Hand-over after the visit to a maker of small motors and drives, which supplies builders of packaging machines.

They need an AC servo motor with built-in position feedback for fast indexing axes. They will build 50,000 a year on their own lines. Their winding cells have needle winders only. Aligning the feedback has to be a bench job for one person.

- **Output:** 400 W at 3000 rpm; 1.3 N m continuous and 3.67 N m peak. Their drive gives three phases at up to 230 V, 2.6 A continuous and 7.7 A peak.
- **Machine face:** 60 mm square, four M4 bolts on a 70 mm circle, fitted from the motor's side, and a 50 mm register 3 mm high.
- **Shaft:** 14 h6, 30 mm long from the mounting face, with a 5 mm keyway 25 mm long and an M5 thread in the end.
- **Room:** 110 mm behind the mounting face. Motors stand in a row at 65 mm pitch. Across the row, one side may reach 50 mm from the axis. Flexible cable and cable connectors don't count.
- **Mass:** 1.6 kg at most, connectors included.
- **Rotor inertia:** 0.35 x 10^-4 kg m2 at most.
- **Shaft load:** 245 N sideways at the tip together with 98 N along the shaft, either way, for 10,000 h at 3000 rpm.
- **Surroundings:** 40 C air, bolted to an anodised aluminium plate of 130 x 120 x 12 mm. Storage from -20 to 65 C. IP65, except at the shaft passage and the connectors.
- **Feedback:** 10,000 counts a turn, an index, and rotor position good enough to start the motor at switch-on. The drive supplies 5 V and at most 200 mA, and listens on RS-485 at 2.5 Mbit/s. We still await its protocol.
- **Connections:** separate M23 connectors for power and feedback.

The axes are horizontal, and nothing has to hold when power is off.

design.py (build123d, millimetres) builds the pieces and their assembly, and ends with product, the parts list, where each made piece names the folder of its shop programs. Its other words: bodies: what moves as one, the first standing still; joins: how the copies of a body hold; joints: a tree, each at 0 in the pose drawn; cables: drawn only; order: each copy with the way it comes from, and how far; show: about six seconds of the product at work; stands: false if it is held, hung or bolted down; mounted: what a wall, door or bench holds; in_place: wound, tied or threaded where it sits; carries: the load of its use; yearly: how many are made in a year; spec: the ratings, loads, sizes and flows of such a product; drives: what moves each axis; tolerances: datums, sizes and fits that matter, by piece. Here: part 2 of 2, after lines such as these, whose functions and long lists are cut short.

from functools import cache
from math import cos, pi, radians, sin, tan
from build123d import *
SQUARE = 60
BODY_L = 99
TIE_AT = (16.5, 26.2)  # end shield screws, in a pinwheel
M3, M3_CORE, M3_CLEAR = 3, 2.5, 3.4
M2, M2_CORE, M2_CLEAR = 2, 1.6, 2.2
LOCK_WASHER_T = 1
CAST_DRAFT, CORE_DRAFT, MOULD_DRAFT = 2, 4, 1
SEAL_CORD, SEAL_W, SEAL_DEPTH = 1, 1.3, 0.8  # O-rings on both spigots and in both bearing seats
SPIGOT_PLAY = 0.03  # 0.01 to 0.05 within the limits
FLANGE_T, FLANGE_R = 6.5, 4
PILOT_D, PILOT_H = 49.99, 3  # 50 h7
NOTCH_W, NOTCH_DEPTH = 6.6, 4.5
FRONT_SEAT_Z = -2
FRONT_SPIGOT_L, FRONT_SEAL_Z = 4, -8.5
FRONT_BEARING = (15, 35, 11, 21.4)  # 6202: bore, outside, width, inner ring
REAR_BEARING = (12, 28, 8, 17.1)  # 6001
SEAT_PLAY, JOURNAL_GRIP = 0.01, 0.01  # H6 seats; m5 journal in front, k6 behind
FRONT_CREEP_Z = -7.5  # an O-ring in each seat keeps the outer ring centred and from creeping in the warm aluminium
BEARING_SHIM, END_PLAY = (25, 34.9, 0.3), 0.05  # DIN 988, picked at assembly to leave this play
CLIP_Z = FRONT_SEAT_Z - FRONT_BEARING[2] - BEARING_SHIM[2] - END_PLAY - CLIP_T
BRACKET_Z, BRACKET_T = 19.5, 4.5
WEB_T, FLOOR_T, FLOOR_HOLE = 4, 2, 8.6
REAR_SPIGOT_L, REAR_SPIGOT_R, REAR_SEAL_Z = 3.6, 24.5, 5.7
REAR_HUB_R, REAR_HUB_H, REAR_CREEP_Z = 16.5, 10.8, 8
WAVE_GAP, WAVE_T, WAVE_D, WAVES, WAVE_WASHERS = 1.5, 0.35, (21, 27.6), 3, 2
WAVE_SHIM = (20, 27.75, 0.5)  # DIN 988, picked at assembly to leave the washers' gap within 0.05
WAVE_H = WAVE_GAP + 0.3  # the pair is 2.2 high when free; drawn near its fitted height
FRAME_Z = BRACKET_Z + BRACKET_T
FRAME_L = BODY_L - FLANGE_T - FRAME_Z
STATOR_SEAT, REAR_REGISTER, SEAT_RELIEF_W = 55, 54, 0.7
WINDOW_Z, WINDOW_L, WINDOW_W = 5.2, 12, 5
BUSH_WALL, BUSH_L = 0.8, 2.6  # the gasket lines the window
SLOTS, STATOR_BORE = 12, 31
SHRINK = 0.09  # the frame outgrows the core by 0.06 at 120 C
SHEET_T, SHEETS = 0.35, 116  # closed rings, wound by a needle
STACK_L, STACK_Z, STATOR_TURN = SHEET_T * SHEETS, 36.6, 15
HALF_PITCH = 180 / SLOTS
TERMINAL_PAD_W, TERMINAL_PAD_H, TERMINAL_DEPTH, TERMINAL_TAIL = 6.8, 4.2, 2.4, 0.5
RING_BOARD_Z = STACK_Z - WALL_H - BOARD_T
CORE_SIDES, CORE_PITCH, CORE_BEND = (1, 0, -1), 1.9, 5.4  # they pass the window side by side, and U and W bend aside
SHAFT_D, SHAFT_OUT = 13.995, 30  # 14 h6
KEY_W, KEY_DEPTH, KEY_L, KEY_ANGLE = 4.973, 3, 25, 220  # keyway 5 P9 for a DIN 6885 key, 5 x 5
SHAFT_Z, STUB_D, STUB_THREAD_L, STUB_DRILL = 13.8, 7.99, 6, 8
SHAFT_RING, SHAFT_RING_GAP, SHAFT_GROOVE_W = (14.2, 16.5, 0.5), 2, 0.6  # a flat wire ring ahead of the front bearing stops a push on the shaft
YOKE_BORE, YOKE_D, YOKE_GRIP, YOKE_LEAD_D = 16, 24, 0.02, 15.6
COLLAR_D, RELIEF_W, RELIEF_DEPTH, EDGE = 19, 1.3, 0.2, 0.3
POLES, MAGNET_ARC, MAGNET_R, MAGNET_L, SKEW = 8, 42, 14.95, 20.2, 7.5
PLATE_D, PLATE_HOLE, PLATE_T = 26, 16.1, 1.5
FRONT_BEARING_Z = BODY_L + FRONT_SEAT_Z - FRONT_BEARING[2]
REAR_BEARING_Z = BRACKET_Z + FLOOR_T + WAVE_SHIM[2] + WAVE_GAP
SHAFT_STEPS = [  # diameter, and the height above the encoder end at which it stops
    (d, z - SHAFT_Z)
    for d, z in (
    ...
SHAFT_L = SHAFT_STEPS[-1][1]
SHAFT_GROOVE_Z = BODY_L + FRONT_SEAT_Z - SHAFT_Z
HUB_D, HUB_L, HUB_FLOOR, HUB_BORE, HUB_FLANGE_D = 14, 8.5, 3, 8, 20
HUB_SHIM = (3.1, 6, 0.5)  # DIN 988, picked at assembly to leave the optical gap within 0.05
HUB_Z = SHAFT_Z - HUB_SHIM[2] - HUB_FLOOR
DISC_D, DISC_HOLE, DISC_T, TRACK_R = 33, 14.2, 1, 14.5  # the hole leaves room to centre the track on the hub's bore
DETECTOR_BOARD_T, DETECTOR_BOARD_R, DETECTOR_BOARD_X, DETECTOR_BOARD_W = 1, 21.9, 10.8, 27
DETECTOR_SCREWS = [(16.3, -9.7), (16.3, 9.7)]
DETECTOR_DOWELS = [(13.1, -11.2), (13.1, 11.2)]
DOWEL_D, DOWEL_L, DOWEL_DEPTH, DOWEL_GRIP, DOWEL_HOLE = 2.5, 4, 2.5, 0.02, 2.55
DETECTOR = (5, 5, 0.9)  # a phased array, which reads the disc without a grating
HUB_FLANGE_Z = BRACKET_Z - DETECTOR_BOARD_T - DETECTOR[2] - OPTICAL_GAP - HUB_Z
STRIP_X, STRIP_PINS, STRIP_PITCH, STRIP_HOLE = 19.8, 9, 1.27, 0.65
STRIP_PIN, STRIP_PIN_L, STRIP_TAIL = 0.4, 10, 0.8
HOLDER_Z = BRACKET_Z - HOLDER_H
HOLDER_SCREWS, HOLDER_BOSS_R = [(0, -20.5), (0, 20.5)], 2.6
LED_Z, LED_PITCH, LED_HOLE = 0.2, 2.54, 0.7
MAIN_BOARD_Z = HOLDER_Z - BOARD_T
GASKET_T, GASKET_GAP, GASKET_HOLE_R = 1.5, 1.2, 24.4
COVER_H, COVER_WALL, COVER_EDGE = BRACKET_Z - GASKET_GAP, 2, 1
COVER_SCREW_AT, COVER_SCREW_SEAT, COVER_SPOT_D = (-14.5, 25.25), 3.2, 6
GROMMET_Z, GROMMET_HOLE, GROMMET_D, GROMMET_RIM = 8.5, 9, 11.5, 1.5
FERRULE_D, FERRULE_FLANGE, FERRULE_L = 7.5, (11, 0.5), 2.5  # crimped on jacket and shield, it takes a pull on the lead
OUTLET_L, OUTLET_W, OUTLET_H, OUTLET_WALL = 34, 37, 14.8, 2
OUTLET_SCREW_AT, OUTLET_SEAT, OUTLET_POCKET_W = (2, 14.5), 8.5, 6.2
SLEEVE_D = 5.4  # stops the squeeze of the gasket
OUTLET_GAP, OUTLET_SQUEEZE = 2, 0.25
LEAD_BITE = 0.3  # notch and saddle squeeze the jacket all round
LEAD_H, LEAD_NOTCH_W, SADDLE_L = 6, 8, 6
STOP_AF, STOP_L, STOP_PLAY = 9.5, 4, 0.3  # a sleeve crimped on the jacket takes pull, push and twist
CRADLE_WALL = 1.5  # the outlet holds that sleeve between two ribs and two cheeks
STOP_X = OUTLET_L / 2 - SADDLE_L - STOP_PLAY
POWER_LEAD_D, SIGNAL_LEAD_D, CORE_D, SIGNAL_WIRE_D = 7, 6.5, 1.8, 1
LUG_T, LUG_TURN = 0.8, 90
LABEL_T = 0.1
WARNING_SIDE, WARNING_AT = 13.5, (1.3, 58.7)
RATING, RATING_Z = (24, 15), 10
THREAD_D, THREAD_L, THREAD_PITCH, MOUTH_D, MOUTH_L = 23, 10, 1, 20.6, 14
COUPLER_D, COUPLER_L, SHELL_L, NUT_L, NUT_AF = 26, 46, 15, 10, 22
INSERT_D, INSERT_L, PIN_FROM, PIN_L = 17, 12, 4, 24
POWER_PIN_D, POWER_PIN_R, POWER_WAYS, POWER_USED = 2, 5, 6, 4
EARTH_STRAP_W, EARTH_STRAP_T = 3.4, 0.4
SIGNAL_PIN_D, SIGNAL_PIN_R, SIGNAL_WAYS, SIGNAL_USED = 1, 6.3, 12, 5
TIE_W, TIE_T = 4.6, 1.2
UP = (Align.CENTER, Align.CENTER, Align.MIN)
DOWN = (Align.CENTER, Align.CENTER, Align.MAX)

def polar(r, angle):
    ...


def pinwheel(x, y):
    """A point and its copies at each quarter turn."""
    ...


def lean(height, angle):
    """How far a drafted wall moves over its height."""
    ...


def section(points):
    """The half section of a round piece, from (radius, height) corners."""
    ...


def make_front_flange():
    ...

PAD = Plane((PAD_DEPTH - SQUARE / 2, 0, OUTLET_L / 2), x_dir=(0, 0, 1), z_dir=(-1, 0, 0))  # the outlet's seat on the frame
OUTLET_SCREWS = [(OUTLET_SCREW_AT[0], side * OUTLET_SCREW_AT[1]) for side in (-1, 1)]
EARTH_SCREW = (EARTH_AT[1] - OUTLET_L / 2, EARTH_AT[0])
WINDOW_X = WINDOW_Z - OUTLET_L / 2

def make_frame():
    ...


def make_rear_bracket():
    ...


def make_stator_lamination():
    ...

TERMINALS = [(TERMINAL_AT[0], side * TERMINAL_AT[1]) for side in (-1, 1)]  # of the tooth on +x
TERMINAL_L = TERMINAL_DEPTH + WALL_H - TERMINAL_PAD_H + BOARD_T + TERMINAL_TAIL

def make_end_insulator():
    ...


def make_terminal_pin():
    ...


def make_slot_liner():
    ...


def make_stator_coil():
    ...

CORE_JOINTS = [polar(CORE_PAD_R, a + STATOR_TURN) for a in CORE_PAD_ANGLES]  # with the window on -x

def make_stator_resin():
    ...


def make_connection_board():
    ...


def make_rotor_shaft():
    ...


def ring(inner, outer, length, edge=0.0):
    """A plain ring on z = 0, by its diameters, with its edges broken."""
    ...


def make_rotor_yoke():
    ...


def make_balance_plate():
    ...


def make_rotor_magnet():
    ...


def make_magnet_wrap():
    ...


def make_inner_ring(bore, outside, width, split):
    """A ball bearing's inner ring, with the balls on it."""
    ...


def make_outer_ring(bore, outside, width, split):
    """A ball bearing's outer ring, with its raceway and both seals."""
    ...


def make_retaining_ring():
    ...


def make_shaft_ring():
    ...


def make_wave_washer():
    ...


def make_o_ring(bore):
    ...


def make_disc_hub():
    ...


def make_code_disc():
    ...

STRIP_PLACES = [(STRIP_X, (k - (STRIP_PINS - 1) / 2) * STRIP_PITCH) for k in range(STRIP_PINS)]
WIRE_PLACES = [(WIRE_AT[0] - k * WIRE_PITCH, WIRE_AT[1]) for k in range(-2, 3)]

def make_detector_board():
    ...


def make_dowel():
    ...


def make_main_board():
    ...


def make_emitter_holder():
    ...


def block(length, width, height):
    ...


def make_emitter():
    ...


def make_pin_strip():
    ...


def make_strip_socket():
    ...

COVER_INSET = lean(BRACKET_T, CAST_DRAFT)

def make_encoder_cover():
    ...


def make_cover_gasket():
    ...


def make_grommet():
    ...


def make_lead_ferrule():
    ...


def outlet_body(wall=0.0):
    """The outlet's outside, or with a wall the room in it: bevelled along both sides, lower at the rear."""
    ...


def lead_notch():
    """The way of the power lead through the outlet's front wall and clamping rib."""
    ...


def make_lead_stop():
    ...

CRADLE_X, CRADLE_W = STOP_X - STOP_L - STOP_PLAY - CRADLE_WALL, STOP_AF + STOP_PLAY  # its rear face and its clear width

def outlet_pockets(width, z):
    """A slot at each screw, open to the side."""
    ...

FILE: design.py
def make_lead_outlet():
    height = OUTLET_H - OUTLET_GAP
    with BuildPart(mode=Mode.PRIVATE) as room:
        add(outlet_body(OUTLET_WALL))
        fillet(room.edges() - room.faces().sort_by(Axis.Z)[0].edges(), OUTLET_WALL / 4)
        extrude(outlet_pockets(OUTLET_POCKET_W + 2.8, OUTLET_GAP), height, taper=-MOULD_DRAFT, mode=Mode.SUBTRACT)
        with BuildSketch(Plane.XY.offset(OUTLET_GAP)):
            with Locations((CRADLE_X, 0)):
                RectangleRounded(OUTLET_L, CRADLE_W + 2 * CRADLE_WALL, CRADLE_WALL, align=(Align.MIN, Align.CENTER))
        extrude(amount=height, taper=-MOULD_DRAFT / 2, mode=Mode.SUBTRACT)
    with BuildPart() as outlet:
        add(outlet_body())
        fillet(outlet.edges() - outlet.faces().sort_by(Axis.Z)[0].edges(), OUTLET_WALL / 4)
        add(room.part, mode=Mode.SUBTRACT)
        # the cradle: a pocket for the crimped sleeve, and one between its front rib and the wall
        for start, end in ((CRADLE_X + CRADLE_WALL, STOP_X), (STOP_X + CRADLE_WALL, OUTLET_L / 2 - OUTLET_WALL)):
            for z, less in ((OUTLET_GAP, 0), (OUTLET_H - OUTLET_WALL, lean(height - OUTLET_WALL, MOULD_DRAFT))):
                with BuildSketch(Plane.XY.offset(z)):
                    with Locations(((start + end) / 2, 0)):
                        RectangleRounded(end - start - less, CRADLE_W - less, EDGE)
            loft(ruled=True, mode=Mode.SUBTRACT)
        extrude(lead_notch(), SADDLE_L + 2, mode=Mode.SUBTRACT)
        with BuildSketch(Plane.YZ.offset(CRADLE_X - 1)):
            with Locations((0, OUTLET_GAP)):
                SlotCenterToCenter(2 * (LEAD_H - OUTLET_GAP), POWER_LEAD_D + STOP_PLAY, rotation=90)
        extrude(amount=CRADLE_WALL + 2, mode=Mode.SUBTRACT)
        extrude(outlet_pockets(OUTLET_POCKET_W, OUTLET_SEAT), height, taper=-MOULD_DRAFT, mode=Mode.SUBTRACT)
        with Locations(OUTLET_SCREWS):
            Cone(SLEEVE_D / 2 - 0.05, SLEEVE_D / 2, OUTLET_GAP, align=UP)
            Cone(M3_CLEAR / 2, M3_CLEAR / 2 - 0.1, OUTLET_SEAT, align=UP, mode=Mode.SUBTRACT)
    return outlet.part


def make_outlet_gasket():
    front, rim = OUTLET_L / 2, OUTLET_WALL + 0.8
    with BuildPart() as gasket:
        with BuildSketch(Plane.XY.offset(-OUTLET_SQUEEZE)):
            RectangleRounded(OUTLET_L, OUTLET_W, 0.5)
            with Locations((rim - front, 0)):
                RectangleRounded(11.5, OUTLET_W - 2 * rim, 1.5, align=(Align.MIN, Align.CENTER), mode=Mode.SUBTRACT)
                RectangleRounded(OUTLET_L - rim - SADDLE_L, OUTLET_W / 2, 1.5, align=(Align.MIN, Align.CENTER), mode=Mode.SUBTRACT)
            with Locations(OUTLET_SCREWS):
                Circle(SLEEVE_D / 2, mode=Mode.SUBTRACT)
        extrude(amount=OUTLET_GAP + 2 * OUTLET_SQUEEZE)
        # the saddle that fills the notch under the lead
        with BuildSketch(Plane.YZ.offset(front)):
            Polygon((-LEAD_NOTCH_W / 2 - 0.3, OUTLET_GAP), (LEAD_NOTCH_W / 2 + 0.3, OUTLET_GAP), (LEAD_NOTCH_W / 2 + 0.1, LEAD_H), (-LEAD_NOTCH_W / 2 - 0.1, LEAD_H), align=None)
            with Locations((0, LEAD_H)):
                Circle(POWER_LEAD_D / 2 - LEAD_BITE, mode=Mode.SUBTRACT)
        extrude(amount=-SADDLE_L)
        # the bush that keeps the cores off the window's edge
        for grow, start, end in ((2 * BUSH_WALL, -OUTLET_SQUEEZE, OUTLET_GAP / 2), (0, -BUSH_L, 0)):
            with BuildSketch(Plane.XY.offset(start)):
                with Locations((WINDOW_X, 0)):
                    SlotOverall(WINDOW_L + grow, WINDOW_W + grow, rotation=90)
                    SlotOverall(WINDOW_L - 2 * BUSH_WALL, WINDOW_W - 2 * BUSH_WALL, rotation=90, mode=Mode.SUBTRACT)
            extrude(amount=end - start)
    return gasket.part


def make_earth_lug():
    with BuildPart() as lug:
        with BuildSketch():
            Circle(2.8)
            Rectangle(5, 3, align=(Align.MIN, Align.CENTER))
            Circle(M3_CLEAR / 2 - 0.1, mode=Mode.SUBTRACT)
        extrude(amount=LUG_T)
        with BuildSketch(Plane.YZ.offset(3.8)):
            with Locations((0, 1.6)):
                Circle(1.55)
                Circle(CORE_D / 2, mode=Mode.SUBTRACT)
        extrude(amount=4)
    return lug.part


def make_cap_screw(d, length):
    """ISO 4762."""
    head, key = {M2: (3.8, 1.5), M3: (5.5, 2.5)}[d]
    with BuildPart() as screw:
        Cylinder(head / 2, d, align=UP)
        Cylinder(d / 2, length, align=DOWN)
        chamfer(screw.edges().group_by(Axis.Z)[0], 0.12 * d)
        chamfer(screw.edges().group_by(Axis.Z)[-1], 0.08 * d)
        with BuildSketch(Plane.XY.offset(d)):
            RegularPolygon(key / 2, 6, major_radius=False)
        extrude(amount=-0.55 * d, mode=Mode.SUBTRACT)
    return screw.part


def make_warning_label():
    with BuildPart() as label:
        with BuildSketch() as outline:
            RegularPolygon(WARNING_SIDE / 2 / sin(pi / 3), 3, rotation=180)
            fillet(outline.vertices(), 0.6)
        extrude(amount=LABEL_T)
    return label.part


def make_rating_label():
    with BuildPart() as label:
        with BuildSketch():
            RectangleRounded(*RATING, 1)
        extrude(amount=LABEL_T)
    return label.part


def make_coupler_shell():
    crest, root = THREAD_D / 2, THREAD_D / 2 - 0.55
    thread = [(r, k + z) for k in range(0, THREAD_L, THREAD_PITCH) for r, z in ((root, 0), (crest, 0.4), (crest, 0.6))]
    with BuildPart() as shell:
        revolve(section([(MOUTH_D / 2, 0), *thread, (root, THREAD_L), (root, THREAD_L + 2), (crest + 0.7, THREAD_L + 2), (crest + 0.7, SHELL_L - 1),
                         (root, SHELL_L - 1), (root, MOUTH_L + INSERT_L), (INSERT_D / 2, MOUTH_L + INSERT_L), (INSERT_D / 2, MOUTH_L), (MOUTH_D / 2, MOUTH_L)]))
    return shell.part


def make_coupler_housing():
    r, inside = COUPLER_D / 2, THREAD_D / 2 - 0.55
    with BuildPart() as housing:
        revolve(section([(inside, SHELL_L), (r - 0.6, SHELL_L), (r, SHELL_L + 0.6), (r, COUPLER_L - 3), (r - 3, COUPLER_L), (r - 3, COUPLER_L + NUT_L),
                         (r - 6, COUPLER_L + NUT_L + 2), (POWER_LEAD_D / 2, COUPLER_L + NUT_L + 2), (POWER_LEAD_D / 2, COUPLER_L - 2), (inside, COUPLER_L - 5)]))
        with BuildSketch(Plane.XY.offset(COUPLER_L + 1.5)):
            RegularPolygon(NUT_AF / 2, 6, major_radius=False)
            Circle(POWER_LEAD_D / 2, mode=Mode.SUBTRACT)
        extrude(amount=NUT_L - 2.5)
    return housing.part


def make_insert(pin, circle, ways):
    with BuildPart() as insert:
        Cylinder(INSERT_D / 2, INSERT_L, align=UP)
        with PolarLocations(circle, ways):
            Hole(pin / 2)
    return insert.part


def make_pin(d):
    with BuildPart() as pin:
        Cylinder(d / 2, PIN_L, align=UP)
        fillet(pin.edges().group_by(Axis.Z)[0], 0.4 * d)
    return pin.part


def make_earth_strap():
    """The power insert's bond from its earth pin, on +x, to the shell."""
    with BuildPart() as strap:
        with BuildSketch():
            SlotCenterPoint((MOUTH_D / 2, 0), (POWER_PIN_R, 0), EARTH_STRAP_W)
            Circle(MOUTH_D / 2, mode=Mode.INTERSECT)
            with Locations((POWER_PIN_R, 0)):
                Circle(POWER_PIN_D / 2, mode=Mode.SUBTRACT)
        extrude(amount=-EARTH_STRAP_T)
    return strap.part


def make_lead_tie():
    across = POWER_LEAD_D + SIGNAL_LEAD_D + 0.5
    with BuildPart() as tie:
        with BuildSketch():
            SlotOverall(across + 2 * TIE_T, POWER_LEAD_D + 2 * TIE_T)
            SlotOverall(across, POWER_LEAD_D, mode=Mode.SUBTRACT)
        extrude(amount=TIE_W / 2, both=True)
        with Locations((-across / 2 - 2.6, 0)):
            Box(4.6, 6, TIE_W + 2.4)
    return tie.part


# ---- Places
FLIP = Rot(180, 0, 0)
AT_FLANGE = Pos(0, 0, BODY_L)
AT_STATOR = Pos(0, 0, STACK_Z + STACK_L / 2) * Rot(0, 0, STATOR_TURN)
AT_RING_BOARD = Pos(0, 0, RING_BOARD_Z) * Rot(0, 0, STATOR_TURN)
AT_OUTLET = Pos(0, 0, FRAME_Z) * PAD.location
AT_LUG = AT_OUTLET * Pos(*EARTH_SCREW) * Rot(0, 0, LUG_TURN)
AT_DETECTOR = Pos(0, 0, BRACKET_Z - DETECTOR_BOARD_T) * FLIP
AT_WIRES = Pos(0, 0, MAIN_BOARD_Z) * FLIP  # the main board's rear face
AT_SIGNAL_COUPLER = Plane((15.5, -54.5, COUPLER_D / 2), x_dir=(0, 0, 1), z_dir=(*polar(1, 8), 0)).location
AT_POWER_COUPLER = Plane((50, 21, COUPLER_D / 2), x_dir=(0, 0, 1), z_dir=(*polar(1, 100), 0)).location
SIGNAL_PIN_PLACES = [polar(SIGNAL_PIN_R, (k + 4) * 360 / SIGNAL_WAYS) for k in range(SIGNAL_USED)]
POWER_PIN_PLACES = [polar(POWER_PIN_R, k * 360 / POWER_WAYS) for k in range(POWER_USED)]
AT_TIE = Plane((-21.2, 86, 45.4), x_dir=(0.2, 0.45, 0.87), z_dir=(0.79, 0.45, -0.414)).location


def cover_side(z):
    """How far the cover's drafted side stands from the axis."""
    return SQUARE / 2 - COVER_INSET - lean(COVER_H - z, MOULD_DRAFT)


FERRULE_X = COVER_WALL + GROMMET_RIM - cover_side(GROMMET_Z)

if __name__ == "__main__":
    lamination, insulator, liner, coil = make_stator_lamination(), make_end_insulator(), make_slot_liner(), make_stator_coil()
    magnet, plate, washer = make_rotor_magnet(), make_balance_plate(), ring(3.1, 5.6, LOCK_WASHER_T)
    m3x6, m3x12, m3x20, m2x5, m2x16 = (make_cap_screw(*size) for size in ((M3, 6), (M3, 12), (M3, 20), (M2, 5), (M2, 16)))
    shell, housing, power_pin, signal_pin = make_coupler_shell(), make_coupler_housing(), make_pin(POWER_PIN_D), make_pin(SIGNAL_PIN_D)
    strip_pin, terminal, dowel = block(STRIP_PIN, STRIP_PIN, STRIP_PIN_L), make_terminal_pin(), make_dowel()
    wave_washer, terminal_z = make_wave_washer(), TERMINAL_DEPTH - TERMINAL_PAD_H - TERMINAL_L - STACK_L / 2
    assembly = Compound(children=[
        Pos(0, 0, FRAME_Z) * make_frame(),  # Frame-1
        AT_FLANGE * make_front_flange(),  # Front flange-1
        Pos(0, 0, BRACKET_Z) * make_rear_bracket(),  # Rear bracket-1
        AT_FLANGE * Pos(0, 0, FRONT_SEAL_Z) * make_o_ring(STATOR_SEAT - 2 * SEAL_CORD),  # Front O-ring-1
        Pos(0, 0, BRACKET_Z + REAR_SEAL_Z) * make_o_ring(REAR_REGISTER - 2 * SEAL_CORD),  # Rear O-ring-1
        AT_FLANGE * Pos(0, 0, FRONT_CREEP_Z) * make_o_ring(FRONT_BEARING[1]),  # Front bearing O-ring-1
        Pos(0, 0, BRACKET_Z + REAR_CREEP_Z) * make_o_ring(REAR_BEARING[1]),  # Rear bearing O-ring-1
        *[AT_FLANGE * Pos(x, y, -NOTCH_DEPTH) * washer for x, y in pinwheel(*TIE_AT)],  # Lock washer
        *[AT_FLANGE * Pos(x, y, LOCK_WASHER_T - NOTCH_DEPTH) * m3x12 for x, y in pinwheel(*TIE_AT)],  # Flange screw
        *[Pos(x, y, BRACKET_Z) * FLIP * m3x12 for x, y in pinwheel(*TIE_AT)],  # Bracket screw, thread lock
        *[AT_STATOR * Pos(0, 0, k * SHEET_T - STACK_L / 2) * lamination for k in range(SHEETS)],  # Stator lamination
        *[AT_STATOR * Rot(turn, 0, 0) * Pos(0, 0, STACK_L / 2) * insulator for turn in (0, 180)],  # End insulator
        *[AT_STATOR * place * liner for place in PolarLocations(0, SLOTS, HALF_PITCH)],  # Slot liner
        *[AT_STATOR * place * coil for place in PolarLocations(0, SLOTS)],  # Stator coil
        *[AT_STATOR * place * Pos(x, y, terminal_z) * terminal for place in PolarLocations(0, SLOTS) for x, y in TERMINALS],  # Terminal pin
        AT_RING_BOARD * make_connection_board(),  # Connection board-1
        AT_STATOR * make_stator_resin(),  # Potting resin-1
        Pos(0, 0, SHAFT_Z) * Rot(0, 0, KEY_ANGLE) * make_rotor_shaft(),  # Rotor shaft-1
        Pos(0, 0, STACK_Z) * make_rotor_yoke(),  # Rotor yoke-1
        *[Pos(0, 0, z) * plate for z in (STACK_Z + STACK_L, STACK_Z - PLATE_T)],  # Balance plate
        *[Pos(0, 0, STACK_Z + row * (STACK_L - MAGNET_L)) * place * magnet for row in (1, 0) for place in PolarLocations(0, POLES, row * SKEW)],  # Rotor magnet
        Pos(0, 0, STACK_Z) * make_magnet_wrap(),  # Magnet wrap-1
        Pos(0, 0, FRONT_BEARING_Z) * make_inner_ring(*FRONT_BEARING),  # Front bearing inner ring-1
        Pos(0, 0, FRONT_BEARING_Z) * make_outer_ring(*FRONT_BEARING),  # Front bearing outer ring-1
        Pos(0, 0, REAR_BEARING_Z) * make_inner_ring(*REAR_BEARING),  # Rear bearing inner ring-1
        Pos(0, 0, REAR_BEARING_Z) * make_outer_ring(*REAR_BEARING),  # Rear bearing outer ring-1
        Pos(0, 0, FRONT_BEARING_Z - BEARING_SHIM[2]) * ring(*BEARING_SHIM),  # Bearing shim-1
        AT_FLANGE * Pos(0, 0, CLIP_Z) * make_retaining_ring(),  # Retaining ring-1
        Pos(0, 0, SHAFT_Z + SHAFT_GROOVE_Z) * make_shaft_ring(),  # Shaft ring-1
        Pos(0, 0, BRACKET_Z + FLOOR_T) * ring(*WAVE_SHIM),  # Preload shim-1
        *[Pos(0, 0, REAR_BEARING_Z - (WAVE_GAP + WAVE_H) / 2 + k * WAVE_T) * wave_washer for k in range(WAVE_WASHERS)],  # Wave washer
        Pos(0, 0, HUB_Z + HUB_FLOOR) * ring(*HUB_SHIM),  # Hub shim-1
        Pos(0, 0, HUB_Z) * make_disc_hub(),  # Disc hub-1
        Pos(0, 0, HUB_Z + HUB_FLANGE_Z - DISC_T) * make_code_disc(),  # Encoder disc-1
        Pos(0, 0, HUB_Z) * FLIP * make_cap_screw(M3, 8),  # Hub screw, thread lock-1
        Pos(0, 0, BRACKET_Z) * FLIP * make_detector_board(),  # Detector board-1
        AT_DETECTOR * Pos(TRACK_R, 0) * block(*DETECTOR),  # Photodetector-1
        *[Pos(x, y, BRACKET_Z + DOWEL_DEPTH - DOWEL_L) * dowel for x, y in DETECTOR_DOWELS],  # Detector dowel
        AT_DETECTOR * Pos(STRIP_X, 0) * make_pin_strip(),  # Pin strip-1
        *[AT_DETECTOR * Pos(x, y, -DETECTOR_BOARD_T - STRIP_TAIL) * strip_pin for x, y in STRIP_PLACES],  # Strip pin
        *[AT_DETECTOR * Pos(x, y) * m2x5 for x, y in DETECTOR_SCREWS],  # Detector screw, thread lock
        Pos(0, 0, HOLDER_Z) * make_emitter_holder(),  # Emitter holder-1
        Pos(TRACK_R, 0, HOLDER_Z + LED_Z) * make_emitter(),  # Emitter-1
        Pos(STRIP_X, 0, HOLDER_Z) * make_strip_socket(),  # Strip socket-1
        Pos(0, 0, HOLDER_Z) * FLIP * make_main_board(),  # Encoder main board-1
        *[Pos(x, y, MAIN_BOARD_Z) * FLIP * m2x16 for x, y in HOLDER_SCREWS],  # Holder screw, thread lock
        Pos(0, 0, BRACKET_Z - (GASKET_T + GASKET_GAP) / 2) * make_cover_gasket(),  # Cover gasket-1
        Pos(0, 0, 0) * make_encoder_cover(),  # Encoder cover-1
        Pos(COVER_WALL - cover_side(GROMMET_Z), 0, GROMMET_Z) * Rot(0, -90, 0) * make_grommet(),  # Grommet-1
        Pos(FERRULE_X, 0, GROMMET_Z) * Rot(0, 90, 0) * make_lead_ferrule(),  # Lead ferrule-1
        *[Pos(x, y, COVER_SCREW_SEAT) * FLIP * m3x20 for x, y in pinwheel(*COVER_SCREW_AT)],  # Cover screw, thread lock
        AT_LUG * make_earth_lug(),  # Earth lug-1
        AT_LUG * Pos(0, 0, LUG_T) * washer,  # Lock washer-5
        AT_LUG * Pos(0, 0, LUG_T + LOCK_WASHER_T) * m3x6,  # Earth screw-1
        AT_OUTLET * make_outlet_gasket(),  # Outlet gasket-1
        AT_OUTLET * make_lead_outlet(),  # Lead outlet-1
        AT_OUTLET * Pos(STOP_X - STOP_PLAY / 2, 0, LEAD_H) * Rot(0, -90, 0) * make_lead_stop(),  # Power lead ferrule-1
        *[AT_OUTLET * Pos(x, y, OUTLET_SEAT) * m3x12 for x, y in OUTLET_SCREWS],  # Outlet screw, thread lock
        Pos(WARNING_AT[0], -SQUARE / 2, WARNING_AT[1]) * Rot(90, 0, 0) * make_warning_label(),  # Warning label-1
        Pos(0, -cover_side(RATING_Z), RATING_Z) * Rot(90 + MOULD_DRAFT, 0, 0) * make_rating_label(),  # Rating label-1
        *[place * shell for place in (AT_SIGNAL_COUPLER, AT_POWER_COUPLER)],  # Connector shell
        *[place * housing for place in (AT_SIGNAL_COUPLER, AT_POWER_COUPLER)],  # Connector housing
        AT_SIGNAL_COUPLER * Pos(0, 0, MOUTH_L) * make_insert(SIGNAL_PIN_D, SIGNAL_PIN_R, SIGNAL_WAYS),  # Signal insert-1
        AT_POWER_COUPLER * Pos(0, 0, MOUTH_L) * make_insert(POWER_PIN_D, POWER_PIN_R, POWER_WAYS),  # Power insert-1
        *[AT_SIGNAL_COUPLER * Pos(x, y, PIN_FROM) * signal_pin for x, y in SIGNAL_PIN_PLACES],  # Signal pin
        *[AT_POWER_COUPLER * Pos(x, y, PIN_FROM) * power_pin for x, y in POWER_PIN_PLACES],  # Power pin
        AT_POWER_COUPLER * Pos(0, 0, MOUTH_L) * Rot(0, 0, (POWER_USED - 1) * 360 / POWER_WAYS) * make_earth_strap(),  # Earth strap-1
        AT_TIE * make_lead_tie(),  # Cable tie-1
    ])


def copies(name, count, first=1):
    return [f"{name}-{k}" for k in range(first, first + count)]


def on(place, point, way=None):
    """A cable's point, and its direction there, given in a piece's coordinates."""
    spot = (place * Pos(*point)).position
    heading = [list((place * Pos(*point) * Pos(*way)).position - spot)] if way else []
    return ["stator", list(spot), *heading]


def put(names, way, travel):
    return {"put": [names] if isinstance(names, str) else names, "from": list(way), "travel": travel}


def made(folder, material, finish, **more):
    return {"folder": folder, "material": material, "finish": finish, **more}


def bought(name, material, finish, grams, **more):
    return {"bought": name, "material": material, "finish": finish, "grams": grams, **more}


HERE = Location()
FRONT, REAR, SIDE = (0, 0, 1), (0, 0, -1), (-1, 0, 0)
LAMINATIONS, LINERS, COILS = copies("Stator lamination", SHEETS), copies("Slot liner", SLOTS), copies("Stator coil", SLOTS)
MAGNETS, SIGNAL_PINS, POWER_PINS = copies("Rotor magnet", 2 * POLES), copies("Signal pin", SIGNAL_USED), copies("Power pin", POWER_USED)
BACK = {1: on(AT_SIGNAL_COUPLER, (0, 0, 0), FRONT)[2], 2: on(AT_POWER_COUPLER, (0, 0, 0), FRONT)[2]}
POWER_JACKET_X, SIGNAL_JACKET_X, CORE_Z, COUPLER_JACKET = CRADLE_X - 4, FERRULE_X + FERRULE_L, RING_BOARD_Z - CORE_D / 2, COUPLER_L - 8
HEADER, HEADER_PINS = "board stacking pin header 1 x 9, 1.27 mm", copies("Strip pin", STRIP_PINS)
TERMINAL_PINS, DOWELS = copies("Terminal pin", 2 * SLOTS), copies("Detector dowel", 2)
COUPLER = "M23 cable coupler, outside thread, with cable clamp"
BEARING_6202 = "sealed ball bearing 6202-2RZ C3, 15 x 35 x 11, non-contact seals and urea grease for 150 C"
BEARING_6001 = "sealed ball bearing 6001-2RZ C3, 12 x 28 x 8, non-contact seals and urea grease for 150 C"
POWER_COLOURS = [f"{colour} plastic" for colour in ("red", "white", "blue", "green")]  # U, V, W, earth
SIGNAL_COLOURS = [f"{colour} plastic" for colour in ("white", "black", "blue", "purple", "green")]  # 5 V, 0 V, the pair, shield
BLACK_SCREW = {"finish": "blackened steel"}
FRONT_SPIGOT_R, REAR_SPIGOT_D, GROOVE_BAND = (STATOR_SEAT - SPIGOT_PLAY) / 2, REAR_REGISTER - SPIGOT_PLAY, [-0.03, 0.03]
LANDS = (-0.9, 0.9)  # a fit's two halves, beside its O-ring groove
KEY_FLANKS = [[SHAFT_D / 2 - KEY_DEPTH / 2, side * KEY_W / 2, SHAFT_L - KEY_L / 2] for side in (-1, 1)]

# Power: the drive gives three phases of up to 230 V, 2.6 A rated and 7.7 A peak, through the power connector and four 0.75 mm2 cores.
#   U, V and W reach the connection board, and through it four coils each in series and the star point; earth ends at the lug on the frame,
#   and a strap bonds the connector's shell to the earth pin. A phase has 1.8 ohm and 4.6 mH; the warm motor gives 1.35 N m at 2.6 A and 3.7 at 7.7 A.
#   The fuse and the overload protection are the drive's. The rating holds on an anodised aluminium plate of 130 x 120 x 12 in air of 40 C.
#   Wire, liners, resin and the cores' insulation are class F (155 C); the encoder's emitter, sensor and chips are made for 125 C,
#   and the FEP insulation of its lead's wires for 200 C.
# Encoder: the drive gives 5 V, 0.18 A at most, through the signal connector; the lead also carries one RS-485 pair and the shield.
#   The main board feeds the detector through the pin strip, and the detector regulates the emitter's current against heat and ageing.
#   There is no brake, fan or stop button: the drive cuts the torque.
CABLES = [
    {"d": POWER_LEAD_D, "finish": "black rubber", "through": [
        on(AT_OUTLET, (POWER_JACKET_X, 0, LEAD_H), (1, 0, 0)), on(AT_OUTLET, (OUTLET_L / 2, 0, LEAD_H), (1, 0, 0)),
        on(HERE, (-40, 10, 75), (-0.3, 0.83, 0.47)), on(HERE, (-43, 39, 74), (0.1, 0.97, -0.25)), on(HERE, (-34, 72, 59), (0.45, 0.72, -0.52)),
        on(AT_TIE, (SIGNAL_LEAD_D / 2 + 0.25, 0, 0), FRONT), on(HERE, (14, 95, 26), (0.89, 0.05, -0.45)),
        on(AT_POWER_COUPLER, (0, 0, COUPLER_L + NUT_L + 2), REAR), on(AT_POWER_COUPLER, (0, 0, COUPLER_JACKET), REAR)]},

    {"d": SIGNAL_LEAD_D, "finish": "black rubber", "through": [
        on(HERE, (SIGNAL_JACKET_X, 0, GROMMET_Z), SIDE), on(HERE, (-31, 0, GROMMET_Z), SIDE),
        on(HERE, (-51, 10.5, 15.5), (-0.55, 0.67, 0.5)), on(HERE, (-53, 30, 32), (0.3, 0.76, 0.58)), on(HERE, (-35, 64, 44), (0.42, 0.91, 0)),
        on(AT_TIE, (-POWER_LEAD_D / 2 - 0.25, 0, 0), FRONT), on(HERE, (12, 100, 17), (0.8, 0.15, -0.58)), on(HERE, (62, 86, 3.3), (0.55, -0.83, 0)),
        on(HERE, (69, 30, 3.3), (0, -1, 0)), on(HERE, (91, 2, 3.3), (0.97, -0.26, 0)), on(HERE, (112, -22, 8), (0, -1, 0.15)),
        on(AT_SIGNAL_COUPLER, (0, 0, COUPLER_L + NUT_L + 2), REAR), on(AT_SIGNAL_COUPLER, (0, 0, COUPLER_JACKET), REAR)]},
    *[{"d": CORE_D, "finish": colour, "through": [
        on(HERE, (x, y, CORE_Z), (0, -side, 0) if side else SIDE),
        *([on(HERE, (x, side * (CORE_PITCH + CORE_BEND), CORE_Z), (0, -side, 0)), on(HERE, (x - CORE_BEND, side * CORE_PITCH, CORE_Z), SIDE)] if side else []),
        on(HERE, (-SQUARE / 2, side * CORE_PITCH, CORE_Z), SIDE), on(AT_OUTLET, (-6.9, side * CORE_PITCH, 5.8), (1, 0, 0)),
        on(AT_OUTLET, (POWER_JACKET_X, side * CORE_D, LEAD_H - 0.5), (1, 0, 0))]}
      for (x, y), side, colour in zip(CORE_JOINTS, CORE_SIDES, POWER_COLOURS)],
    # the earth core lies in a loop round the phases: with 25 mm of slack it is the last to go taut
    {"d": CORE_D, "finish": POWER_COLOURS[-1], "through": [
        on(AT_LUG, (6, 0, 1.6), (1, 0, 0)), on(AT_OUTLET, (-6.5, 5.5, 1.6), (0, 1, 0)), on(AT_OUTLET, (-9.9, 10.9, 5.8), (-0.63, 0, 0.78)),
        on(AT_OUTLET, (-13.3, 5.5, 10), (0, -1, 0)), on(AT_OUTLET, (-7.8, 0, 10), (1, 0, 0)), on(AT_OUTLET, (POWER_JACKET_X, 0, LEAD_H + 1.6), (1, 0, 0))]},
    # the encoder's wires dip under the main board and turn a quarter round to their soldered ends
    *[{"d": SIGNAL_WIRE_D, "finish": colour, "through": [
        on(AT_WIRES, (x, y, SIGNAL_WIRE_D / 2), (0, -1, 0)), on(AT_WIRES, (x, y - 1, SIGNAL_WIRE_D / 2), (0, -1, 0)),
        on(AT_WIRES, (-17.5, k * 1.05, 2.1), SIDE), on(HERE, (SIGNAL_JACKET_X, -k * 1.05, GROMMET_Z - 1), SIDE)]}
      for k, ((x, y), colour) in enumerate(zip(WIRE_PLACES, SIGNAL_COLOURS), -2)],
    *[{"d": d, "finish": colour, "through": [on(place, (x * d / 6, y * d / 6, COUPLER_JACKET), REAR), on(place, (x, y, PIN_FROM + PIN_L), REAR)]}
      for d, place, pins, colours in ((CORE_D, AT_POWER_COUPLER, POWER_PIN_PLACES, POWER_COLOURS), (SIGNAL_WIRE_D, AT_SIGNAL_COUPLER, SIGNAL_PIN_PLACES, SIGNAL_COLOURS))
      for (x, y), colour in zip(pins, colours)],
]

product = {
    "name": "AC servo motor, 400 W",
    "yearly": 50000,
    "pieces": {
        "Frame": made("frame", "aluminium 6063-T6", "anodised aluminium"),
        "Front flange": made("front_flange", "aluminium A380", "aluminium"),
        "Rear bracket": made("rear_bracket", "aluminium A380", "aluminium"),
        "Stator lamination": made("stator_lamination", "electrical steel M270-35A", "steel"),
        "End insulator": made("end_insulator", "PBT-GF30 V0", "black plastic"),
        "Connection board": made("connection_board", "FR4", "green plastic"),
        "Rotor shaft": made("rotor_shaft", "steel C45", "steel"),
        "Rotor yoke": made("rotor_yoke", "free-cutting steel 11SMnPb30", "steel"),
        "Balance plate": made("balance_plate", "brass C260", "brass"),
        "Disc hub": made("disc_hub", "aluminium 6061-T6", "aluminium"),
        "Detector board": made("detector_board", "FR4", "green plastic"),
        "Encoder main board": made("main_board", "FR4", "green plastic"),
        "Emitter holder": made("emitter_holder", "PPS-GF40", "black plastic"),
        "Encoder cover": made("encoder_cover", "PBT-GF30 V0", "#3f3c3b plastic"),
        "Cover gasket": made("cover_gasket", "silicone", "black rubber"),
        "Lead outlet": made("lead_outlet", "PBT-GF30 V0", "#2c2b2e plastic"),
        "Outlet gasket": made("outlet_gasket", "silicone", "#b9b8b2 plastic"),
        "Warning label": made("warning_label", "PET", "#d2b800 plastic"),
        "Rating label": made("rating_label", "PET", "white plastic"),
        "Stator coil": bought("enamelled copper winding wire 0.53 mm, grade 1, class F, 56 turns", "copper", "copper", 11.7),
        "Terminal pin": bought("tinned terminal pin, 0.64 square x 5.8", "brass", "tin", 0.02),
        "Slot liner": bought("PEN slot insulation film 0.125 mm, class F, creased", "PEN", "white plastic", 0.19),
        "Potting resin": bought("epoxy potting resin, class F", "epoxy", "clear", 23),
        "Rotor magnet": bought("NdFeB arc magnet N48SH, 42 degrees x 20.2", "NdFeB", "nickel", 4.4),
        "Magnet wrap": bought("glass banding tape 0.15 mm", "glass fibre", "clear", 1.1),
        "Front bearing inner ring": bought(BEARING_6202, "bearing steel 100Cr6", "steel", 20),
        "Front bearing outer ring": bought(BEARING_6202, "bearing steel 100Cr6", "blackened steel", 25),
        "Rear bearing inner ring": bought(BEARING_6001, "bearing steel 100Cr6", "steel", 9),
        "Rear bearing outer ring": bought(BEARING_6001, "bearing steel 100Cr6", "blackened steel", 13),
        "Retaining ring": bought("circlip DIN 472 35 x 1.5", "spring steel", "blackened steel", 3.3, flexible=True),
        "Bearing shim": bought("shim ring DIN 988 25 x 35, 0.1 to 0.5 as needed", "spring steel", "steel", 1.1),
        "Shaft ring": bought("single-turn flat wire retaining ring for a 15 mm shaft, 14.2 x 16.5 x 0.5", "spring steel", "blackened steel", 0.2, flexible=True),
        "Hub shim": bought("shim ring DIN 988 3 x 6, 0.1 to 1 as needed", "spring steel", "steel", 0.1),
        "Preload shim": bought("shim ring DIN 988 20 x 28, 0.1 to 1 as needed", "spring steel", "steel", 1.1),
        "Wave washer": bought("wave washer 21 x 27.6 x 0.35, 1.85 free, bearing preload 61 N at 1.15 mm", "stainless spring steel 301", "steel", 0.7, flexible=True),
        "Front O-ring": {"bought": "ORING 53x1", "material": "rubber FKM"},
        "Rear O-ring": {"bought": "ORING 52x1", "material": "rubber FKM"},
        "Front bearing O-ring": {"bought": "ORING 35x1", "material": "rubber FKM"},
        "Rear bearing O-ring": {"bought": "ORING 28x1", "material": "rubber FKM"},
        "Encoder disc": bought("glass encoder disc 33 mm, 2500 lines, index and 8-pole commutation tracks", "glass", "clear", 1.7),
        "Photodetector": bought("six-channel phased-array encoder sensor with LED control, 5 V, 125 C, QFN32", "epoxy", "black plastic", 0.1),
        "Detector dowel": {"bought": "ISO2338 2.5x4"},
        "Emitter": bought("collimated infrared encoder LED, 50 um point source, TO-46 with lens, 850 nm, 50 mA, 125 C", "steel", "nickel", 0.3),
        "Pin strip": bought(HEADER, "PA6", "black plastic", 0.1),
        "Strip pin": bought(HEADER, "brass", "brass", 0.014),
        "Strip socket": bought("board socket strip 1 x 9, 1.27 mm", "PA6", "black plastic", 0.2),
        "Grommet": bought("strain relief grommet 6.5 x 9", "silicone", "black rubber", 0.3),
        "Lead ferrule": bought("flanged crimp ferrule for a 6.5 mm cable", "brass", "tin", 0.5),
        "Power lead ferrule": bought("crimp stop sleeve for a 7 mm cable, pressed to a 9.5 hexagon", "brass", "tin", 1.3),
        "Earth lug": bought("ring terminal M3, 0.75 mm2", "copper", "tin", 0.4),
        "Lock washer": bought("spring lock washer DIN 7980 M3", "spring steel", "blackened steel", 0.1),
        "Flange screw": {"bought": "ISO4762 M3x12", **BLACK_SCREW},
        "Bracket screw, thread lock": {"bought": "ISO4762 M3x12", **BLACK_SCREW},
        "Outlet screw, thread lock": {"bought": "ISO4762 M3x12", **BLACK_SCREW},
        "Cover screw, thread lock": {"bought": "ISO4762 M3x20", **BLACK_SCREW},
        "Hub screw, thread lock": {"bought": "ISO4762 M3x8"},
        "Earth screw": {"bought": "ISO4762 M3x6"},
        "Detector screw, thread lock": {"bought": "ISO4762 M2x5"},
        "Holder screw, thread lock": {"bought": "ISO4762 M2x16"},
        "Connector shell": bought(COUPLER, "brass", "nickel", 24),
        "Connector housing": bought(COUPLER, "zinc", "#26282a paint", 58),
        "Signal insert": bought("M23 connector insert, 12 ways", "PBT-GF30 V0", "black plastic", 4),
        "Power insert": bought("M23 connector insert, 6 ways, 630 V", "PBT-GF30 V0", "black plastic", 4),
        "Earth strap": bought("earth spring of the M23 connector insert", "phosphor bronze", "nickel", 0.07),
        "Signal pin": bought("crimp contact pin 1 mm, 7 A", "brass", "brass", 0.15),
        "Power pin": bought("crimp contact pin 2 mm, 20 A", "brass", "brass", 0.6),
        "Cable tie": bought("cable tie 4.6 mm", "PA6", "black plastic", 0.5),
    },
    "bodies": {
        "stator": ["Frame-1"],
        "rotor": ["Rotor shaft-1", "Rotor yoke-1", *copies("Balance plate", 2), *MAGNETS, "Magnet wrap-1", "Front bearing inner ring-1",
                  "Rear bearing inner ring-1", "Shaft ring-1", "Hub shim-1", "Disc hub-1", "Encoder disc-1", "Hub screw, thread lock-1"],
    },
    "joints": [{"name": "shaft", "type": "hinge", "on": "stator", "moves": "rotor", "at": [0, 0, BODY_L], "axis": [0, 0, 1]}],
    "drives": [{"joint": "shaft", "by": ["Stator coil-1", "Rotor magnet-1"], "rated": 1.3, "peak": 3.67, "speed": 30000, "brake": False}],
    "joins": [
        *[[a, b, "glue"] for a, b in zip(LAMINATIONS, LAMINATIONS[1:])],  # bonding varnish
        *[[name, "Frame-1", "press"] for name in LAMINATIONS[2:]],  # the frame is shrunk on at 180 C
        *[join for k, pin in enumerate(TERMINAL_PINS) for join in (
            [pin, "End insulator-2", "press"], [COILS[k // 2], pin, "solder"], [pin, "Connection board-1", "solder"])],
        *[[name, "Potting resin-1", "glue"] for name in (*COILS, *copies("End insulator", 2), "Connection board-1", "Frame-1")],
        ["Rotor yoke-1", "Rotor shaft-1", "press"],
        ["Front bearing inner ring-1", "Rotor shaft-1", "press"],
        ["Rear bearing inner ring-1", "Rotor shaft-1", "press"],
        *[[name, "Rotor yoke-1", "glue"] for name in (*MAGNETS, *copies("Balance plate", 2))],
        *[[name, "Magnet wrap-1", "glue"] for name in MAGNETS],
        ["Retaining ring-1", "Front flange-1", "snap"],
        ["Shaft ring-1", "Rotor shaft-1", "snap"],
        ["Encoder disc-1", "Disc hub-1", "glue"],
        ["Photodetector-1", "Detector board-1", "solder"],
        *[[name, "Rear bracket-1", "press"] for name in DOWELS],
        *[[name, "Pin strip-1", "press"] for name in HEADER_PINS],
        *[[name, "Detector board-1", "solder"] for name in HEADER_PINS],
        *[[name, "Encoder main board-1", "solder"] for name in ("Strip socket-1", "Emitter-1")],
        ["Warning label-1", "Frame-1", "glue"],
        ["Rating label-1", "Encoder cover-1", "glue"],
        ["Signal insert-1", "Connector shell-1", "press"],
        ["Power insert-1", "Connector shell-2", "press"],
        *[[name, "Signal insert-1", "press"] for name in SIGNAL_PINS],
        *[[name, "Power insert-1", "press"] for name in POWER_PINS],
        ["Earth strap-1", POWER_PINS[-1], "press"],
    ],
    "cables": CABLES,
    "tolerances": {
        "Front flange": {"general": "ISO 2768-mK", "datums": [[SQUARE / 2 - 1.5, 0, -FLANGE_T], [FRONT_SPIGOT_R, 0, -FLANGE_T - 0.7]], "features": [
            *[{"at": [FRONT_SPIGOT_R, 0, FRONT_SEAL_Z + land], "size": [-0.01, 0.01]} for land in LANDS],
            {"at": [STATOR_SEAT / 2 - SEAL_DEPTH, 0, FRONT_SEAL_Z], "size": GROOVE_BAND},
            *[{"at": [(FRONT_BEARING[1] + SEAT_PLAY) / 2, 0, FRONT_CREEP_Z + land], "size": [-0.01, 0.006], "position": 0.02, "ra": 0.8}
              for land in LANDS],  # 35 H6
            {"at": [FRONT_BEARING[1] / 2 + SEAL_DEPTH, 0, FRONT_CREEP_Z], "size": GROOVE_BAND},
            {"at": [FRONT_BEARING[1] / 2 - 2, 0, FRONT_SEAT_Z], "place": 0.03},
            {"at": [PILOT_D / 2, 0, PILOT_H / 2], "size": [-0.015, 0.01], "position": 0.04}]},  # 50 h7
        "Rear bracket": {"general": "ISO 2768-mK", "datums": [[SQUARE / 2 - 1.5, 0, BRACKET_T], [REAR_SPIGOT_D / 2, 0, REAR_SEAL_Z + 1.3]], "features": [
            *[{"at": [REAR_SPIGOT_D / 2, 0, REAR_SEAL_Z + land], "size": [-0.01, 0.01]} for land in LANDS],
            {"at": [REAR_REGISTER / 2 - SEAL_DEPTH, 0, REAR_SEAL_Z], "size": GROOVE_BAND},
            *[{"at": [(REAR_BEARING[1] + SEAT_PLAY) / 2, 0, REAR_CREEP_Z + land], "size": [-0.01, 0.004], "position": 0.025, "ra": 0.8}
              for land in LANDS],  # 28 H6, and 0.001 more
            {"at": [REAR_BEARING[1] / 2 + SEAL_DEPTH, 0, REAR_CREEP_Z], "size": GROOVE_BAND},
            {"at": [REAR_BEARING[1] / 2 - 2, 0, FLOOR_T], "place": 0.03}, {"at": [-REAR_HUB_R, 0, 0], "place": 0.03},
            *[{"at": [x, y, DOWEL_DEPTH / 2], "size": "H7", "position": 0.03} for x, y in DETECTOR_DOWELS]]},
        "Frame": {"general": "ISO 2768-mK", "datums": [[SQUARE / 2 - 1, 0, FRAME_L], [STATOR_SEAT / 2, 0, FRAME_L / 2]], "features": [
            {"at": [STATOR_SEAT / 2, 0, FRAME_L / 2], "size": [-0.01, 0.01]},
            {"at": [REAR_REGISTER / 2, 0, REAR_SPIGOT_L / 2], "size": [-0.01, 0.01], "position": 0.02},
            {"at": [SQUARE / 2 - 1, 0, 0], "place": 0.05}]},
        "Stator lamination": {"general": "ISO 2768-mK", "features": [
            {"at": [(STATOR_SEAT + SHRINK) / 2, 0, SHEET_T / 2], "size": [-0.02, 0.02]},  # from a carbide lamination die
            {"at": [STATOR_BORE / 2, 0, SHEET_T / 2], "size": [-0.03, 0.03], "position": 0.04}]},
        "Rotor yoke": {"general": "ISO 2768-mK", "features": [
            {"at": [YOKE_BORE / 2, 0, STACK_L / 2], "size": "H6"}, {"at": [YOKE_D / 2, 0, STACK_L / 2], "size": "h8", "position": 0.02}]},
        "Rotor shaft": {"general": "ISO 2768-mK", "datums": [
            [COLLAR_D / 2 - 1, 0, SHAFT_STEPS[4][1]], [-SHAFT_STEPS[5][0] / 2, 0, SHAFT_STEPS[5][1] - 5], KEY_FLANKS[0]], "features": [
            {"at": [-STUB_D / 2, 0, 3], "size": [-0.001, 0.005], "position": 0.01},  # 8 g5
            {"at": [-SHAFT_STEPS[1][0] / 2, 0, SHAFT_STEPS[1][1] - 5], "size": [-0.009, 0.002], "ra": 0.4},  # 12 k6
            {"at": [-SHAFT_STEPS[5][0] / 2, 0, SHAFT_STEPS[5][1] - 5], "size": [-0.003, 0.005], "ra": 0.4},  # 15 m5
            {"at": [-SHAFT_STEPS[3][0] / 2, 0, SHAFT_STEPS[3][1] - STACK_L / 2], "size": [0, 0.008]},  # the yoke's seat
            {"at": [-SHAFT_D / 2, 0, SHAFT_L - SHAFT_OUT / 2], "size": [-0.006, 0.005], "position": 0.02, "ra": 0.8},  # 14 h6
            {"at": KEY_FLANKS[1], "place": 0.015},  # from the other flank, 5 P9: 4.958 to 4.988
            *[{"at": [r, 0, z], "place": 0.05} for r, z in (
                (STUB_D / 2 - 1, 0), (YOKE_LEAD_D / 2 - 1, SHAFT_STEPS[1][1]), (SHAFT_RING[0] / 2 + 0.2, SHAFT_GROOVE_Z + SHAFT_GROOVE_W))]]},
        "Disc hub": {"general": "ISO 2768-fH", "datums": [[HUB_BORE / 2 - 1, 0, HUB_FLOOR], [HUB_BORE / 2, 0, HUB_L - 2]], "features": [
            {"at": [HUB_BORE / 2, 0, HUB_L - 2], "size": "H6"}, {"at": [HUB_FLANGE_D / 2 - 1, 0, HUB_FLANGE_Z], "place": 0.03}]},
    },
    "order": [
        {"put": ["Frame-1"]},
        {"group": "wound stator", "steps": [
            {"put": LAMINATIONS[:1]}, *[put(name, FRONT, 5) for name in LAMINATIONS[1:]],
            put(LINERS, FRONT, 50), put("End insulator-1", FRONT, 10), put("End insulator-2", REAR, 10), put(TERMINAL_PINS, REAR, 10),
            {"put": COILS, "in_place": "wound"}, put("Connection board-1", REAR, 10)]},
        put("@wound stator", FRONT, 70),
        # the power lead, still without its connector: U, V and W go through the gasket's bush and are soldered from the open rear end
        put("Outlet gasket-1", SIDE, 15),
        # the resin buries those joints and cures at 80 C; a split plug shuts the bush round the cores, and another plug the earth thread
        {"put": ["Potting resin-1"], "in_place": "poured"},
        put("Earth lug-1", SIDE, 10), put("Lock washer-5", SIDE, 10), put("Earth screw-1", SIDE, 10),
        {"group": "outlet", "steps": [{"put": ["Lead outlet-1"]}, put("Power lead ferrule-1", (1, 0, 0), 15)]},
        put("@outlet", SIDE, 20), put(copies("Outlet screw, thread lock", 2), SIDE, 25),
        {"group": "rear end", "steps": [
            {"put": ["Rear bracket-1"]}, put(DOWELS, REAR, 10), put("Rear O-ring-1", FRONT, 10), put("Preload shim-1", FRONT, 15),
            *[put(name, FRONT, 15) for name in copies("Wave washer", WAVE_WASHERS)], put("Rear bearing O-ring-1", FRONT, 10)]},
        put("@rear end", REAR, 20),  # with the spigot's relief over the resin cap
        put(copies("Bracket screw, thread lock", 4), REAR, 15),
        {"group": "front end", "steps": [
            {"put": ["Front flange-1"]}, put("Front O-ring-1", REAR, 15), put("Front bearing O-ring-1", REAR, 15),
            put(["Front bearing outer ring-1", "Front bearing inner ring-1"], REAR, 20), put("Bearing shim-1", REAR, 10), put("Retaining ring-1", REAR, 10),
            {"group": "rotor", "steps": [
                {"put": ["Rotor shaft-1"]}, put("Balance plate-1", REAR, 70), put("Rotor yoke-1", REAR, 70),
                put(MAGNETS[:POLES], REAR, 50), put(MAGNETS[POLES:], REAR, 30), put("Balance plate-2", REAR, 30),
                {"put": ["Magnet wrap-1"], "in_place": "wound"}, put(["Rear bearing inner ring-1", "Rear bearing outer ring-1"], REAR, 25)]},
            put("@rotor", REAR, 55), put("Shaft ring-1", FRONT, 35)]},
        put("@front end", FRONT, 90),
        put(copies("Lock washer", 4), FRONT, 10), put(copies("Flange screw", 4), FRONT, 20),
        {"group": "detector", "steps": [{"put": ["Detector board-1"]}, put("Photodetector-1", REAR, 5), put(["Pin strip-1", *HEADER_PINS], REAR, 5)]},
        put("@detector", REAR, 15), put(copies("Detector screw, thread lock", 2), REAR, 15),
        # the hub turns on a mandrel under a camera, and the disc's track is centred within 0.005 before the glue cures
        {"group": "code wheel", "steps": [{"put": ["Disc hub-1"]}, put("Encoder disc-1", REAR, 10), put("Hub shim-1", FRONT, 10)]},
        put("@code wheel", REAR, 20),
        put("Emitter holder-1", REAR, 20),
        {"group": "main board", "steps": [
            {"put": ["Encoder main board-1"]}, put(["Emitter-1", "Strip socket-1"], FRONT, 5)]},
        put("@main board", REAR, 15), put(copies("Holder screw, thread lock", 2), REAR, 20),
        # the encoder lead comes soldered to the main board, with its ferrule on; its bare end is threaded through the gasket and out through
        # the grommet, and the cover waits further along it
        {"group": "cover", "steps": [{"put": ["Encoder cover-1"]}, put("Grommet-1", SIDE, 8), put("Lead ferrule-1", (1, 0, 0), 8)]},
        put("Cover gasket-1", REAR, 25),
        # phasing, with the encoder alive: direct current holds the rotor on a pole, the pin spanner turns the hub to the edge of track U
        # and holds it there while the screw is tightened through it; the controller stores what offset is left
        put("Hub screw, thread lock-1", REAR, 15),
        # the cover slides down the lead until the ferrule seats
        put("@cover", REAR, 25), put(copies("Cover screw, thread lock", 4), REAR, 25),  # 0.2 N m, as are the outlet's
        put(["Warning label-1", "Rating label-1"], (0, -1, 0), 5),
        # the connectors go on the leads last, each screwed together round its insert
        *[step for k, insert, pins in ((1, "Signal insert-1", SIGNAL_PINS), (2, "Power insert-1", POWER_PINS)) for step in (
            {"group": f"connector {k}", "steps": [
                {"put": [insert]}, put(pins, BACK[k], 25), put([f"Connector shell-{k}", f"Connector housing-{k}"], BACK[k], 60)]},
            put(f"@connector {k}", FRONT, 30))],
        put("Earth strap-1", [-v for v in BACK[2]], 20),
        {"put": ["Cable tie-1"], "in_place": "tied"},
    ],
    "show": [{"move": {"shaft": 360}, "seconds": 1.5}, {"move": {"shaft": 90}, "seconds": 1}, {"move": {"shaft": 180}, "seconds": 0.5},
             {"move": {"shaft": 1440}, "seconds": 3, "steady": True}],
    "stands": False,
    "mounted": ["Front flange-1"],
    "carries": [{"on": ["Rotor shaft-1"], "newtons": 245, "way": [1, 0, 0]}, {"on": ["Rotor shaft-1"], "newtons": 98}],
    "spec": {
        "grams": 1380,  # 1.2 kg for the motor, and an estimate of 0.18 kg for the two connectors
        "volts": 230, "watts": 400, "rpm": 3000, "ambient": 40, "celsius": [-20, 65],  # the latter in storage
        "ip": 65,  # except at the shaft's passage and the connectors
        "mates": [["Front flange-1", "PCD 70"], ["Rotor shaft-1", "M5"]],
        "loads": [{"joint": "shaft", "newton_metres": 3.67}],
    },
}
